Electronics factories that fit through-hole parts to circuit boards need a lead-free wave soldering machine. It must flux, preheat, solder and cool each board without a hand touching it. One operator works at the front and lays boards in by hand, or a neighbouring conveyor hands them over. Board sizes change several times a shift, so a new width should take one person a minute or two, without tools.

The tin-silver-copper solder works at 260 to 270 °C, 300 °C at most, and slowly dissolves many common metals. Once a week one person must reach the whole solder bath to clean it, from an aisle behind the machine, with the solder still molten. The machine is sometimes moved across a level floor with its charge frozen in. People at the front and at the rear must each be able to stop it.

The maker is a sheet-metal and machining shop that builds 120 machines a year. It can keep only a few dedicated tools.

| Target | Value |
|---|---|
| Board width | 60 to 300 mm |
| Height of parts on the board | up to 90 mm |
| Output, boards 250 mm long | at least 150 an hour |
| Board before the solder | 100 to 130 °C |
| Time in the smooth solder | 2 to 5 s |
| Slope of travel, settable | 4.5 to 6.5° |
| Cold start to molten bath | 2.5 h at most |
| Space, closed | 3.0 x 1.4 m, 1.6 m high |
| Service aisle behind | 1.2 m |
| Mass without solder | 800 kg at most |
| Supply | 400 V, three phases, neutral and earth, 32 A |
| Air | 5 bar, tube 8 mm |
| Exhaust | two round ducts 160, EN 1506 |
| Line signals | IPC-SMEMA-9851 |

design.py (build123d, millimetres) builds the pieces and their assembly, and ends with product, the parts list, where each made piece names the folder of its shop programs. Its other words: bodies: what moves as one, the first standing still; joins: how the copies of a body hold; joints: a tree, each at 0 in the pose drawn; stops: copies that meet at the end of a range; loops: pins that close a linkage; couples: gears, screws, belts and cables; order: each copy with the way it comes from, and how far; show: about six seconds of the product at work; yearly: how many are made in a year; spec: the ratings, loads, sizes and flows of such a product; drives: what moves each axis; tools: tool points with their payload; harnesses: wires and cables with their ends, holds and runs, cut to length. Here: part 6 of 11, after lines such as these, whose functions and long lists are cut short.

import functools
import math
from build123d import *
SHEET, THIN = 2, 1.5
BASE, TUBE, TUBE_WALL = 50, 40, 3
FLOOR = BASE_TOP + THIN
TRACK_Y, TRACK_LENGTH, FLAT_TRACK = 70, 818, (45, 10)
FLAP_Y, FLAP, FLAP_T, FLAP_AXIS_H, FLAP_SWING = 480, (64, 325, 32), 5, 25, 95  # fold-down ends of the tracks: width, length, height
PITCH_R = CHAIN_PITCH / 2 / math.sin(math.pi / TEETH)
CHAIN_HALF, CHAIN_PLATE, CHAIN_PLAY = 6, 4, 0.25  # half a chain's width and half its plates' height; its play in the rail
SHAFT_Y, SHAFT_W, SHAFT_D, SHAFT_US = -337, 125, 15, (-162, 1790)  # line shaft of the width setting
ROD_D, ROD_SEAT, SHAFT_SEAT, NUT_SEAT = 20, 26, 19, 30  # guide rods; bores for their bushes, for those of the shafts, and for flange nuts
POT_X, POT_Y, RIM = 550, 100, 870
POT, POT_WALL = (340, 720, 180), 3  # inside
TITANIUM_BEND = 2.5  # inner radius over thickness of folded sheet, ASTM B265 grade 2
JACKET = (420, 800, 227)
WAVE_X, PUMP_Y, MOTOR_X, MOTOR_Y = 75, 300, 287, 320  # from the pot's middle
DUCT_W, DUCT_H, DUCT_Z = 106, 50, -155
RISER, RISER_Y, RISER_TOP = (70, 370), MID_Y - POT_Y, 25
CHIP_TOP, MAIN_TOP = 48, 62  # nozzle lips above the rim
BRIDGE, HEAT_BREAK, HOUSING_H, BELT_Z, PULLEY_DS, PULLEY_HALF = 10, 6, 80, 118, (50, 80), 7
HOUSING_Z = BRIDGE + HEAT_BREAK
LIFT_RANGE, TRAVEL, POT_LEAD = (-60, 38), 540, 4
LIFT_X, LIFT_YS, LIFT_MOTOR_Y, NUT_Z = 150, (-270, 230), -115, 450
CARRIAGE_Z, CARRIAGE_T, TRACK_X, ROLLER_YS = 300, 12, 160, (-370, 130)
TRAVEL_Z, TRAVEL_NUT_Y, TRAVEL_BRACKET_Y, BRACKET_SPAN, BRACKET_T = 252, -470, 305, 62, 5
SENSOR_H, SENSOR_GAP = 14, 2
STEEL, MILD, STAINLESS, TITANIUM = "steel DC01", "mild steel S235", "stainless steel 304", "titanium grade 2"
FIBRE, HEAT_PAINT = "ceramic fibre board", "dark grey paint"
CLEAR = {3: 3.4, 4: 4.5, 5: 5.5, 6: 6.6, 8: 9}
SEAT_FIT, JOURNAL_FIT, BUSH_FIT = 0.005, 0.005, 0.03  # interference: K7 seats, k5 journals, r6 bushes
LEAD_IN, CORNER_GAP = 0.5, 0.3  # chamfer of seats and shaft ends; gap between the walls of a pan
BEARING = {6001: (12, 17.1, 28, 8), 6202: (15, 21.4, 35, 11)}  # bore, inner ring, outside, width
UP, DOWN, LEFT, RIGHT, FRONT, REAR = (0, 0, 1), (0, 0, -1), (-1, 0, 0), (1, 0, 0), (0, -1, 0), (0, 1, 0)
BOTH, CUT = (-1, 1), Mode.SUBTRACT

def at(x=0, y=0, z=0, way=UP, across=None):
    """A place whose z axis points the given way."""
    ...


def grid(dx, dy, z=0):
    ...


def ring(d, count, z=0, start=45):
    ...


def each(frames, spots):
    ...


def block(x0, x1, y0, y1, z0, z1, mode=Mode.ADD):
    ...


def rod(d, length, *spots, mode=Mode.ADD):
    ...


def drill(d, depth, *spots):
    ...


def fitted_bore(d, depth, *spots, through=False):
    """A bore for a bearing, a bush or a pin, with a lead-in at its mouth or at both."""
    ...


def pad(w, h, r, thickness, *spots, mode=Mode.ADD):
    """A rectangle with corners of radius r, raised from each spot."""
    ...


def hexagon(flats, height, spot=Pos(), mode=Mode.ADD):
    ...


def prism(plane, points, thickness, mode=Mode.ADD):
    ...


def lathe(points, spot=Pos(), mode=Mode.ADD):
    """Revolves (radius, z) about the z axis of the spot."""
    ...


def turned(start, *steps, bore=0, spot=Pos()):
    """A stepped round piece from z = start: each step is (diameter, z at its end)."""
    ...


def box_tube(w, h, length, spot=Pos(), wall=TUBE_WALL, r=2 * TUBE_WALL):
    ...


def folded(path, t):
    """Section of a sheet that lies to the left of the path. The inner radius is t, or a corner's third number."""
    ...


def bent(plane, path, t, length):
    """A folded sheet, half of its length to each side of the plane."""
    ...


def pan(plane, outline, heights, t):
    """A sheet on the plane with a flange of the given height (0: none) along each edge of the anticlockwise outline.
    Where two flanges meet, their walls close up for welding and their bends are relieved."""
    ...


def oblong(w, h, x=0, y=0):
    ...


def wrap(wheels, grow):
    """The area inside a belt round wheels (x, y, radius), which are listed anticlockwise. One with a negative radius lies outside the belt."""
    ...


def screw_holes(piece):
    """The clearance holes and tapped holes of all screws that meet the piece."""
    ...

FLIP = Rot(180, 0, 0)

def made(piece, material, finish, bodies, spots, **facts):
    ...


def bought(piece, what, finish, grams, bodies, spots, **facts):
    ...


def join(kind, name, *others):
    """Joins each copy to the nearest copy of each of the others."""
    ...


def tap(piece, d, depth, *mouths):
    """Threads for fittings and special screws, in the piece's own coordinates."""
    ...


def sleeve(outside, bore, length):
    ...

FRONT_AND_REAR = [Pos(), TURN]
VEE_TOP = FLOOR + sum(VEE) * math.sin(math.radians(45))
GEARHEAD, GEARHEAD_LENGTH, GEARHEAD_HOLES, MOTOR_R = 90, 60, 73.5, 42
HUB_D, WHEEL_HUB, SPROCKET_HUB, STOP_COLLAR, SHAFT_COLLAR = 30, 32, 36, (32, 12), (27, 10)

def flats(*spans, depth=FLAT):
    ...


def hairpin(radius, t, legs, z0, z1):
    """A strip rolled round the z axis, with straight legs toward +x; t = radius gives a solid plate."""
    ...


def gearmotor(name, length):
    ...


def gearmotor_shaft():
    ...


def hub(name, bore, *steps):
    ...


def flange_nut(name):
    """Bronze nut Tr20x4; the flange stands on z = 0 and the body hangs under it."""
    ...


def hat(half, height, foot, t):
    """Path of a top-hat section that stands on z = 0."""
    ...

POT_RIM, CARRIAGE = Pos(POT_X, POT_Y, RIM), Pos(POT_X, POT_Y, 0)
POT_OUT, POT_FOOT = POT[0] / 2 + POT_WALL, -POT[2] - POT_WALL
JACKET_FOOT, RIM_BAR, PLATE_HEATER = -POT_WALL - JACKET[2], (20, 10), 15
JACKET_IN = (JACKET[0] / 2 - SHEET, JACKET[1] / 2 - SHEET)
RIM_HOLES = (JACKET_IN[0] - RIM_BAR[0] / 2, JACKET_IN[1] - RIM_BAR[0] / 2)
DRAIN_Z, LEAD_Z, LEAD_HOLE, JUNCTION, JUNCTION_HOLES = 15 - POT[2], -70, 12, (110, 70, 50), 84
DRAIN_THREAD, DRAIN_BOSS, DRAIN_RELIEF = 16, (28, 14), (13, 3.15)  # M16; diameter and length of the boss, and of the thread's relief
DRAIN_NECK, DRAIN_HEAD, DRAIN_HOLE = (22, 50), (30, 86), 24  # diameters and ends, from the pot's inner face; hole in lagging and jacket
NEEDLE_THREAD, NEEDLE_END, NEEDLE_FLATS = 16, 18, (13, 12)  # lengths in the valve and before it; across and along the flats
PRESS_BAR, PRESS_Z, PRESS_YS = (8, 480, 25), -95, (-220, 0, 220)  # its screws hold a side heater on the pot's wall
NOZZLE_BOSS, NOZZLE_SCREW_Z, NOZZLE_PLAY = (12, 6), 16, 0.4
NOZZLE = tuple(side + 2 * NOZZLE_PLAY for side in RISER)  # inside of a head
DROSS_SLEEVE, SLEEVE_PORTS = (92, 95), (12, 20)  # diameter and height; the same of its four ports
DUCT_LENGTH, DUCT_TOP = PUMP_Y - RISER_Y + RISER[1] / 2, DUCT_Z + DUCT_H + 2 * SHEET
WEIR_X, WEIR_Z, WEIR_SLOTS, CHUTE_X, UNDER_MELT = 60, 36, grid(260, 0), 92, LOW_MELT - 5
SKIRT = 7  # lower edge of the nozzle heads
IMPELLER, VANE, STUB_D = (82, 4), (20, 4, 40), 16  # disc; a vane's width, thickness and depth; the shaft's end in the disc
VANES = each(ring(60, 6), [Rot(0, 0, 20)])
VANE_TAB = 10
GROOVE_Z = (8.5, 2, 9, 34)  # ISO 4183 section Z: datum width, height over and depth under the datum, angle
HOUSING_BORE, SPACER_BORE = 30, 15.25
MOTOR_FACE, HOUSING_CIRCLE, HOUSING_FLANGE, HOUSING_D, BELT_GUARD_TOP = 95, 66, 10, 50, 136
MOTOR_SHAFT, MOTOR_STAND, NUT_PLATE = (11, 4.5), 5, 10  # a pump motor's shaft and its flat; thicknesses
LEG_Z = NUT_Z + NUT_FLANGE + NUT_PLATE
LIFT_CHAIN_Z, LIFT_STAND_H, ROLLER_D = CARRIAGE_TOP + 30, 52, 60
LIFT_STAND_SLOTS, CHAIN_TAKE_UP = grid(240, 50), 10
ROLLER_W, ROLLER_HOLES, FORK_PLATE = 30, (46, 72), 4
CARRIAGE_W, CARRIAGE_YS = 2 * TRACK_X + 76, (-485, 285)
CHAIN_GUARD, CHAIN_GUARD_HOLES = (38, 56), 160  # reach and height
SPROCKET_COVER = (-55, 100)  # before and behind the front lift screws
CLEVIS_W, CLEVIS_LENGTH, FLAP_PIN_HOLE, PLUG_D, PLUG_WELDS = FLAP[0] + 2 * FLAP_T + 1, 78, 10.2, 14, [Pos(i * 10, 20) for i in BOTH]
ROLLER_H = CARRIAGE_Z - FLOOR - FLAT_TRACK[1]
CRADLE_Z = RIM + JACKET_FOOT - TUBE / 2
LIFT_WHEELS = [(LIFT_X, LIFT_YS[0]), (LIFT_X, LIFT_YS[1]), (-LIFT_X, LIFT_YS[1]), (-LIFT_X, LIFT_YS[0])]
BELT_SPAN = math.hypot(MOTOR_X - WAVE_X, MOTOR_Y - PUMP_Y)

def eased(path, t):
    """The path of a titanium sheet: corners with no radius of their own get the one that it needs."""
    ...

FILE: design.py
def make_duct_roof():
    with BuildPart() as plate:
        extrude(*hairpin(DUCT_W / 2 + 2, DUCT_W, DUCT_LENGTH + 4, 0, SHEET))
        drill(84, SHEET)
        pad(RISER[1] - 8, RISER[0] - 8, 3, SHEET, Pos(PUMP_Y - RISER_Y, 0), mode=CUT)
    return plate.part


def make_riser_half():
    x, y = RISER[0] / 2, RISER[1] / 2
    with BuildPart() as half:
        extrude(folded(eased([(-x, y - SHEET), (-x, -y), (x, -y)], SHEET), SHEET), RISER_TOP - DUCT_TOP)
        screw_holes("Riser half")
    return half.part


def make_flow_baffle():
    with BuildPart() as plate:
        with BuildSketch():
            RectangleRounded(RISER[0] - 2 * SHEET, RISER[1] - 2 * SHEET, TITANIUM_BEND * SHEET + 1)
            with GridLocations(18, 18, 3, 20):
                Circle(5, mode=CUT)
        extrude(amount=SHEET)
    return plate.part


def make_duct_hanger():
    """It crosses to the pot's wall under the melt, so that no solder runs along it to the rim."""
    wall, edge = (RISER[1] / 2 - RISER_Y - y for y in (POT[1] / 2 - POT_WALL - 1, JACKET[1] / 2))
    with BuildPart() as strap:
        bent(Plane.YZ, eased([(0, UNDER_MELT), (wall, UNDER_MELT), (wall, POT_WALL), (edge, POT_WALL)], POT_WALL), POT_WALL, 40)
        screw_holes("Duct hanger")
    return strap.part


def make_pump_post():
    with BuildPart() as post:
        rod(12, -DUCT_TOP)
        screw_holes("Pump post")
    return post.part


def make_dross_sleeve():
    """Keeps the shaft's whirl from the open melt. What leaks past the impeller leaves by its ports, under the surface."""
    (d, height), (port_d, port_z) = DROSS_SLEEVE, SLEEVE_PORTS
    with BuildPart() as tube:
        turned(0, (d, height), bore=d - 2 * SHEET)
        drill(port_d, d / 2, *each(ring(0, 4, port_z), [at(way=RIGHT)]))
    return tube.part


def make_nozzle_boss():
    with BuildPart() as stub:
        rod(*NOZZLE_BOSS)
        chamfer(stub.edges().sort_by(Axis.Z)[0], LEAD_IN)
        screw_holes("Nozzle boss")
    return stub.part


CHIP_PATH = [(NOZZLE[0] / 2 + SHEET, SKIRT), (NOZZLE[0] / 2 + SHEET, RISER_TOP + 3), (18, CHIP_TOP)]
CHIP_PATH += [(-x, z) for x, z in CHIP_PATH[::-1]]


def make_chip_nozzle():
    """Three staggered rows of holes raise the turbulent wave."""
    holes = [Pos(8 * row, 12 * k + 6 * (row == 0) - 3, CHIP_TOP - SHEET) for row in (-1, 0, 1) for k in range(-14, 15)]
    with BuildPart() as head:
        bent(Plane.XZ, eased(CHIP_PATH, SHEET), SHEET, NOZZLE[1])
        drill(5, SHEET, *holes)
    return head.part


def nozzle_cheek(outline):
    """Its flared slot finds the loosened screw and comes to rest on it, which sets the head's height."""
    half, top = CLEAR[5] / 2, NOZZLE_SCREW_Z + 2.5
    flank = [(half + 3, SKIRT), (half, SKIRT + 4), (half, top, 2)]
    with BuildPart() as plate:
        prism(Plane.XZ.offset(-SHEET / 2), outline, SHEET)
        prism(Plane.XZ.offset(-SHEET / 2), flank + [(-x, *rest) for x, *rest in flank[::-1]], SHEET, CUT)
    return plate.part


def make_chip_cheek():
    return nozzle_cheek(CHIP_PATH)


def make_main_cheek():
    return nozzle_cheek([(-70, SKIRT), (CHUTE_X, SKIRT), (CHUTE_X, MAIN_TOP + 4, 3), (-35, MAIN_TOP, 20), (-62, 50, 10)])


def make_wave_apron():
    """Most of the main wave falls over it, against the boards' travel."""
    x = -NOZZLE[0] / 2
    with BuildPart() as plate:
        bent(Plane.XZ, eased([(x, SKIRT), (x, RISER_TOP + 5), (-18, MAIN_TOP), (-58, MAIN_TOP - 5, 20), (-72, -25)], SHEET), SHEET, NOZZLE[1])
    return plate.part


def make_wave_tray():
    """The still part of the main wave lies on it, up to the weir at its end."""
    x = NOZZLE[0] / 2
    with BuildPart() as plate:
        bent(Plane.XZ, eased([(WEIR_X, 30), (WEIR_X, 52), (14, 52), (x, RISER_TOP + 5), (x, SKIRT)], SHEET), SHEET, NOZZLE[1])
        screw_holes("Wave tray")
    return plate.part


def make_return_chute():
    """Catches what crosses the weir and leads it under the melt."""
    with BuildPart() as plate:
        bent(Plane.XZ, eased([(CHUTE_X - 20, UNDER_MELT), (CHUTE_X, -15), (CHUTE_X, MAIN_TOP)], SHEET), SHEET, NOZZLE[1])
    return plate.part


def make_weir():
    """Its slots set how much solder runs off behind the board."""
    with BuildPart() as strip:
        pad(RISER[1] - 1, 38, 0, SHEET, Pos(0, MAIN_TOP - WEIR_Z - 19))
        with BuildSketch():
            with Locations(*WEIR_SLOTS):
                SlotCenterToCenter(6, CLEAR[5], rotation=90)
        extrude(amount=SHEET, mode=CUT)
    return strip.part


def make_pump_bridge():
    with BuildPart() as plate:
        pad(JACKET[0], 175, 5, BRIDGE, Pos(0, JACKET[1] / 2 - 87.5 - PUMP_Y))
        drill(30, BRIDGE, *grid(2 * WAVE_X, 0))
        screw_holes("Pump bridge")
    return plate.part


def make_heat_break():
    with BuildPart() as washer:
        turned(0, (84, HEAT_BREAK), bore=HOUSING_BORE)
        screw_holes("Heat break")
    return washer.part


def make_bearing_housing():
    _, _, outside, width = BEARING[6202]
    with BuildPart() as housing:
        turned(0, (80, HOUSING_FLANGE), (HOUSING_D, HOUSING_H), bore=HOUSING_BORE)
        chamfer(housing.edges().group_by(Axis.Z)[-1].sort_by(SortBy.RADIUS)[-1], 2 * LEAD_IN)
        fitted_bore(outside - SEAT_FIT, width, Pos(), Pos(0, 0, HOUSING_H) * FLIP)
        screw_holes("Bearing housing")
    return housing.part


def make_bearing_spacer():
    return sleeve(20, SPACER_BORE, HOUSING_H - 2 * BEARING[6202][3])


def make_pump_shaft():
    """z is the height above the pot's rim."""
    with BuildPart() as shaft:
        turned(DUCT_TOP - IMPELLER[1] - 4, (STUB_D, DUCT_TOP), (20, HOUSING_Z), (SHAFT_D + JOURNAL_FIT, HOUSING_Z + HOUSING_H), (SHAFT_D - 0.02, BELT_Z + PULLEY_HALF))
        chamfer([shaft.edges().sort_by(Axis.Z)[k] for k in (0, -1)], LEAD_IN)
        flats((HOUSING_Z + HOUSING_H + 2, BELT_Z + PULLEY_HALF))
    return shaft.part


def make_impeller():
    """The disc shuts the hole in the duct's roof; the vanes hang from its slots."""
    with BuildPart() as disc:
        turned(-IMPELLER[1], (IMPELLER[0], 0), bore=STUB_D + 0.2)
        pad(VANE_TAB + 0.2, VANE[1] + 0.2, 0, IMPELLER[1], *each(VANES, [FLIP]), mode=CUT)
    return disc.part


def make_impeller_vane():
    width, t, depth = VANE
    half = [(VANE_TAB / 2, IMPELLER[1] - 1), (VANE_TAB / 2, 0), (width / 2, 0), (width / 2, -depth, 3)]
    with BuildPart() as vane:
        prism(Plane.XZ.offset(-t / 2), half + [(-x, *rest) for x, *rest in half[::-1]], t)
    return vane.part


def belt_groove(pitch_d):
    """Radius and half width, at the rim and at the floor."""
    width, over, under, angle = GROOVE_Z
    return [(pitch_d / 2 + h, width / 2 + h * math.tan(math.radians(angle / 2))) for h in (over, -under)]


def pulley(name, pitch_d, bore, hub_length):
    """The origin is in the belt's plane."""
    (rim, wide), (floor, narrow) = belt_groove(pitch_d)
    with BuildPart() as wheel:
        turned(-hub_length, (HUB_D, -PULLEY_HALF), (2 * rim, PULLEY_HALF))
        lathe([(rim, -wide), (floor, -narrow), (floor, narrow), (rim, wide)], mode=CUT)
        drill(bore, hub_length + PULLEY_HALF, Pos(0, 0, -hub_length))
        screw_holes(name)
    return wheel.part


def make_motor_pulley():
    return pulley("Motor pulley", PULLEY_DS[0], MOTOR_SHAFT[0], 17)


def make_pump_pulley():
    return pulley("Pump pulley", PULLEY_DS[1], SHAFT_D, BELT_Z - HOUSING_Z - HOUSING_H)


def make_pump_belt():
    """Drawn as wide as its inner face"""
    wheels = [(0, 0, PULLEY_DS[1] / 2), (BELT_SPAN, 0, PULLEY_DS[0] / 2)]
    with BuildPart() as belt:
        extrude(wrap(wheels, 2), 3, both=True)
        extrude(wrap(wheels, -4), 3, both=True, mode=CUT)
    return belt.part


def make_motor_stand():
    with BuildPart() as stand:
        bent(Plane.XZ, [(-137, BRIDGE - MOTOR_FACE), (-77, BRIDGE - MOTOR_FACE), (-77, 0), (46, 0)], MOTOR_STAND, 110)
        drill(60.2, MOTOR_STAND)
        with BuildSketch(Plane.XY.offset(BRIDGE - MOTOR_FACE)):
            with Locations(*STAND_SLOTS):
                SlotCenterToCenter(12, CLEAR[8])  # to tension the belt
        extrude(amount=MOTOR_STAND, mode=CUT)
        screw_holes("Motor stand")
    return stand.part


def make_pump_motor():
    """IEC 63, flange B14."""
    with BuildPart() as case:
        lathe([(0, -195), (58, -195, 10), (58, -140), (51, -140), (51, -18), (45, -12), (45, 0), (30, 0), (30, 2.5), (5.55, 2.5), (5.55, -20), (0, -20)])
        pad(9, 3, 0, 115, *ring(107, 16, -138, 11.25))
        block(-35, 35, 48, 88, -105, -35)
        screw_holes("Pump motor")
    return case.part


def make_pump_motor_shaft():
    with BuildPart() as shaft:
        turned(-19.5, (MOTOR_SHAFT[0], 23))
        flats((5, 23), depth=MOTOR_SHAFT[1])
    return shaft.part


def make_guard_pillar():
    with BuildPart() as pillar:
        rod(12, BELT_GUARD_TOP - THIN - BRIDGE)
        screw_holes("Guard pillar")
    return pillar.part


def make_belt_guard():
    with BuildPart() as guard:
        pan(Plane(FLIP), oblong(2 * MOTOR_X + 80, 136), [40, 30, 40, 30], THIN)
        screw_holes("Belt guard")
    return guard.part


def make_cradle_rail():
    with BuildPart() as tube:
        box_tube(TUBE, TUBE, LIFT_YS[1] - LIFT_YS[0] - TUBE, at(0, LIFT_YS[0] + TUBE / 2, 0, REAR))
    return tube.part


def make_cradle_tie():
    """It reaches under the jacket's long walls, on which the pot hangs."""
    with BuildPart() as tube:
        box_tube(TUBE, TUBE, JACKET[0], at(-JACKET[0] / 2, way=RIGHT))
    return tube.part


def make_cradle_leg():
    with BuildPart() as tube:
        box_tube(TUBE, TUBE, CRADLE_Z - TUBE / 2 - LEG_Z)
    return tube.part


def make_nut_plate():
    with BuildPart() as plate:
        pad(60, 60, 5, NUT_PLATE)
        drill(NUT_SEAT + 0.5, NUT_PLATE)
        screw_holes("Nut plate")
    return plate.part


def make_lift_screw():
    """The origin is the middle of its sprocket's teeth. Two rings end the nut's travel."""
    low, high = (NUT_Z - LIFT_CHAIN_Z + travel + face for travel, face in zip(LIFT_RANGE, (0, 40)))
    with BuildPart() as spindle:
        turned(-HOUSING_H - 36, (12, -HOUSING_H - 19.5), (SHAFT_D, 2.65), (20, low - 4), (28, low), (20, high), (28, high + 4))
        flats((-18, -6))
    return spindle.part


def make_lift_nut():
    return flange_nut("Lift nut")


def make_lift_chain():
    """The motor's sprocket draws it in between the front screws: it wraps these by 150 degrees, the motor's by 125 and the rear ones by 90.
    It is drawn as a band with slots for the teeth"""
    wheels = [(0, LIFT_MOTOR_Y, -PITCH_R), *[(x, y, PITCH_R) for x, y in LIFT_WHEELS]]
    with BuildPart() as loop:
        extrude(wrap(wheels, CHAIN_PLATE), CHAIN_HALF, both=True)
        extrude(wrap(wheels, -CHAIN_PLATE), CHAIN_HALF, both=True, mode=CUT)
        drill(2 * PITCH_R + 6, 5.7, *[Pos(x, y, -2.85) for x, y, _ in wheels])
    return loop.part


def make_lift_motor():
    return gearmotor("Lift motor", 170)


def make_lift_motor_shaft():
    return gearmotor_shaft()


def make_lift_motor_stand():
    with BuildPart() as stand:
        bent(Plane.XZ, hat(100, LIFT_STAND_H, 35, MOTOR_STAND), MOTOR_STAND, GEARHEAD)
        drill(40, MOTOR_STAND, Pos(0, 0, LIFT_STAND_H - MOTOR_STAND))
        with BuildSketch():
            with Locations(*LIFT_STAND_SLOTS):
                SlotCenterToCenter(CHAIN_TAKE_UP, CLEAR[6], rotation=90)  # to tension the chain
        extrude(amount=MOTOR_STAND, mode=CUT)
        screw_holes("Lift motor stand")
    return stand.part


def make_chain_guard():
    """Covers the chain and the two sprockets that face the pot door."""
    reach, height = CHAIN_GUARD
    with BuildPart() as guard:
        bent(Plane.YZ, [(THIN, 0), (THIN, height), (-reach, height)], THIN, CARRIAGE_W)
        screw_holes("Chain guard")
    return guard.part


def make_sprocket_cover():
    """Slides over the two front sprockets and their chain, up to the motor's stand."""
    (front, back), height = SPROCKET_COVER, CHAIN_GUARD[1]
    with BuildPart() as cover:
        pan(Plane(FLIP), oblong(CARRIAGE_W + 2 * THIN, back - front, 0, -(front + back) / 2), [0, height, height - CARRIAGE_T, height], THIN)
        pad(24, back + 24, 11, THIN, *each([Pos(0, back / 2, -THIN)], grid(2 * LIFT_X, 0)), mode=CUT)
        screw_holes("Sprocket cover")
    return cover.part


def make_carriage_plate():
    with BuildPart() as plate:
        pad(CARRIAGE_W, CARRIAGE_YS[1] - CARRIAGE_YS[0], 10, CARRIAGE_T, Pos(0, sum(CARRIAGE_YS) / 2))
        pad(180, 400, 30, CARRIAGE_T, Pos(0, sum(LIFT_YS) / 2), mode=CUT)
        drill(HOUSING_D + 0.5, CARRIAGE_T, *[Pos(x, y) for x, y in LIFT_WHEELS])
        screw_holes("Carriage plate")
    return plate.part


def make_roller_fork():
    """Top plate, legs and axle; the wheel turns about x."""
    axle, half = ROLLER_D / 2 - ROLLER_H, ROLLER_W / 2
    with BuildPart() as roller:
        pad(ROLLER_HOLES[0] + 22, ROLLER_HOLES[1] + 22, 6, FORK_PLATE, Pos(0, 0, -FORK_PLATE))
        for x in (-half - 3.5, half + 0.5):
            prism(Plane.YZ.offset(x), [(-26, -FORK_PLATE), (-13, axle - 12, 8), (13, axle - 12, 8), (26, -FORK_PLATE)], 3)
        rod(12, ROLLER_W + 13, at(-half - 6.5, 0, axle, RIGHT))
        screw_holes("Roller fork")
    return roller.part


def make_roller_wheel():
    r = ROLLER_D / 2
    root = FLOOR + FLAT_TRACK[1] + r - VEE_TOP
    with BuildPart() as wheel:
        lathe([(6.05, -15), (r, -15), (r, root - r), (root, 0), (r, r - root), (r, 15), (6.05, 15)])
    return wheel.part


def channel(width, floor, top, y0, y1):
    """A folded channel along y, open upward."""
    bent(Plane.XZ.offset(-(y0 + y1) / 2), [(-width / 2, top), (-width / 2, floor), (width / 2, floor), (width / 2, top)], FLAP_T, y1 - y0)


def make_track_flap():
    """Let down, it carries a rear roller out of the cabinet. Folded up, it leans past the upright on its heel. The origin is on the hinge."""
    (width, length, height), floor, swing = FLAP, FLAP_T - FLAP_AXIS_H, math.radians(FLAP_SWING)
    top, web = floor + height, floor + 2 * FLAP_T + 1
    heel = (FLAP_AXIS_H + top * math.cos(swing)) / math.sin(swing)
    with BuildPart() as flap:
        channel(width, floor, top, -heel, length)
        prism(Plane.YZ.offset(-width / 2), [(0, floor), (0, web), (-8, web), (-heel, top), (-heel, floor)], width, CUT)
        screw_holes("Track flap")
    return flap.part


def make_flap_clevis():
    """The flap bears on its tongue. Two plug welds go through the floor into the cross tube."""
    floor, web = -FLAP_AXIS_H, 2 * FLAP_T + 1 - FLAP_AXIS_H
    with BuildPart() as clevis:
        channel(CLEVIS_W, floor, floor + FLAP_T + FLAP[2], -16, 42)
        block(-CLEVIS_W / 2, CLEVIS_W / 2, -16, 0, floor, web, CUT)
        block(-22, 22, 42, CLEVIS_LENGTH, floor, floor + FLAP_T)
        drill(FLAP_PIN_HOLE, CLEVIS_W, at(-CLEVIS_W / 2, way=RIGHT))
        drill(PLUG_D, FLAP_T, *each([Pos(0, 0, floor)], PLUG_WELDS))
    return clevis.part


def make_flap_tie():
    with BuildPart() as bar:
        block(-TRACK_X - FLAP[0] / 2, TRACK_X + FLAP[0] / 2, 0, FLAP_T, 0, 15)
    return bar.part


def make_flap_pin():
    with BuildPart() as pin:
        turned(-FLAP_T - 2, (8, 0), (10, FLAP_T + 1), (16, FLAP_T + 8))
        hexagon(5, 4, Pos(0, 0, FLAP_T + 4), CUT)
    return pin.part


def make_travel_bracket():
    """The origin is on the screw's axis, in the face that takes the bearing housing."""
    foot = FLOOR - TRAVEL_Z
    with BuildPart() as bracket:
        bent(Plane.YZ, [(0, GEARHEAD / 2), (0, foot), (BRACKET_SPAN - BRACKET_T, foot)], BRACKET_T, GEARHEAD)
        drill(33, BRACKET_T, at(way=REAR))
        screw_holes("Travel bracket")
    return bracket.part


def make_travel_motor_plate():
    with BuildPart() as plate:
        block(-GEARHEAD / 2, GEARHEAD / 2, -BRACKET_T, 0, FLOOR - TRAVEL_Z, GEARHEAD / 2)
        drill(33, BRACKET_T, at(way=FRONT))
        screw_holes("Travel motor plate")
    return plate.part


def make_travel_screw():
    with BuildPart() as spindle:
        turned(-24, (SHAFT_D, HOUSING_H), (20, TRAVEL_BRACKET_Y - POT_Y - TRAVEL_NUT_Y + 25))
        flats((-24, -3))
    return spindle.part


def make_travel_nut():
    return flange_nut("Travel nut")


def make_nut_bracket():
    with BuildPart() as lug:
        block(-35, 35, FLOOR + SENSOR_H + SENSOR_GAP - TRAVEL_Z, CARRIAGE_Z - TRAVEL_Z, -20, 0)
        fitted_bore(NUT_SEAT, 20, FLIP, through=True)
        screw_holes("Nut bracket")
    return lug.part


def make_travel_coupling():
    return hub("Travel coupling", SHAFT_D, (21, 1), (HUB_D, 50))


def make_travel_motor():
    return gearmotor("Travel motor", 170)


def make_travel_motor_shaft():
    return gearmotor_shaft()


def in_pot(x=0, y=0, z=0):
    return POT_RIM * Pos(x, y, z)


def both_ways(spot):
    """A place in the pot and the one opposite."""
    return [POT_RIM * turn * spot for turn in FRONT_AND_REAR]


# Pot and jacket
made("Pot shell", TITANIUM, "titanium", "pot", [POT_RIM])
made("Pot rear", TITANIUM, "titanium", "pot", both_ways(Pos(0, POT[1] / 2))[:1])
made("Pot front", TITANIUM, "titanium", "pot", both_ways(Pos(0, POT[1] / 2))[1:])
DRAIN = POT_RIM * at(0, POT[1] / 2, DRAIN_Z, REAR)
made("Drain boss", TITANIUM, "titanium", "pot", [DRAIN * FLIP])
made("Drain valve", TITANIUM, "titanium", "pot", [DRAIN])
made("Drain needle", TITANIUM, "titanium", "drain needle", [DRAIN])  # its thread runs in graphite paste
made("Jacket", STEEL, HEAT_PAINT, "pot", [POT_RIM])
made("Long rim bar", MILD, HEAT_PAINT, "pot", [in_pot(i * RIM_HOLES[0], 0, -POT_WALL) for i in BOTH])
made("Short rim bar", MILD, HEAT_PAINT, "pot", [in_pot(0, j * RIM_HOLES[1], -POT_WALL) for j in BOTH])
made("Floor lagging", FIBRE, "white", "pot", [in_pot(z=JACKET_FOOT + SHEET)])
made("Side lagging", FIBRE, "white", "pot", both_ways(Pos((JACKET_IN[0] + POT_OUT + PLATE_HEATER) / 2, 0, JACKET_FOOT + SHEET)))
made("End lagging", FIBRE, "white", "pot", both_ways(Pos(0, (JACKET_IN[1] + POT[1] / 2 + POT_WALL) / 2, JACKET_FOOT + SHEET)))
bought("Floor heater", "cast-in heating plate 230 V 2500 W, 376 x 726, leads for 450 C", "aluminium", 11000, "pot", [in_pot(z=POT_FOOT - PLATE_HEATER)])
bought("Side heater", "cast-in heating plate 230 V 2500 W, 165 x 700, leads for 450 C", "aluminium", 4650, "pot", both_ways(Pos(POT_OUT + PLATE_HEATER / 2, 0, POT_FOOT)))
join("weld", "Pot shell", "Pot front", "Pot rear")  # TIG under argon, as all titanium
join("rests", "Side lagging", "Jacket")
join("rests", "End lagging", "Jacket")
tap("Drain boss", DRAIN_THREAD, DRAIN_BOSS[1])
tap("Drain valve", DRAIN_THREAD, NEEDLE_THREAD + 3, Pos(0, 0, DRAIN_HEAD[1]) * FLIP)
join("weld", "Drain boss", "Pot rear")
join("weld", "Long rim bar", "Jacket")
join("weld", "Short rim bar", "Jacket")
made("Press bar", MILD, HEAT_PAINT, "pot", both_ways(Pos(JACKET[0] / 2, 0, PRESS_Z)))  # the jacket's wall is the spring behind it
join("weld", "Press bar", "Jacket")
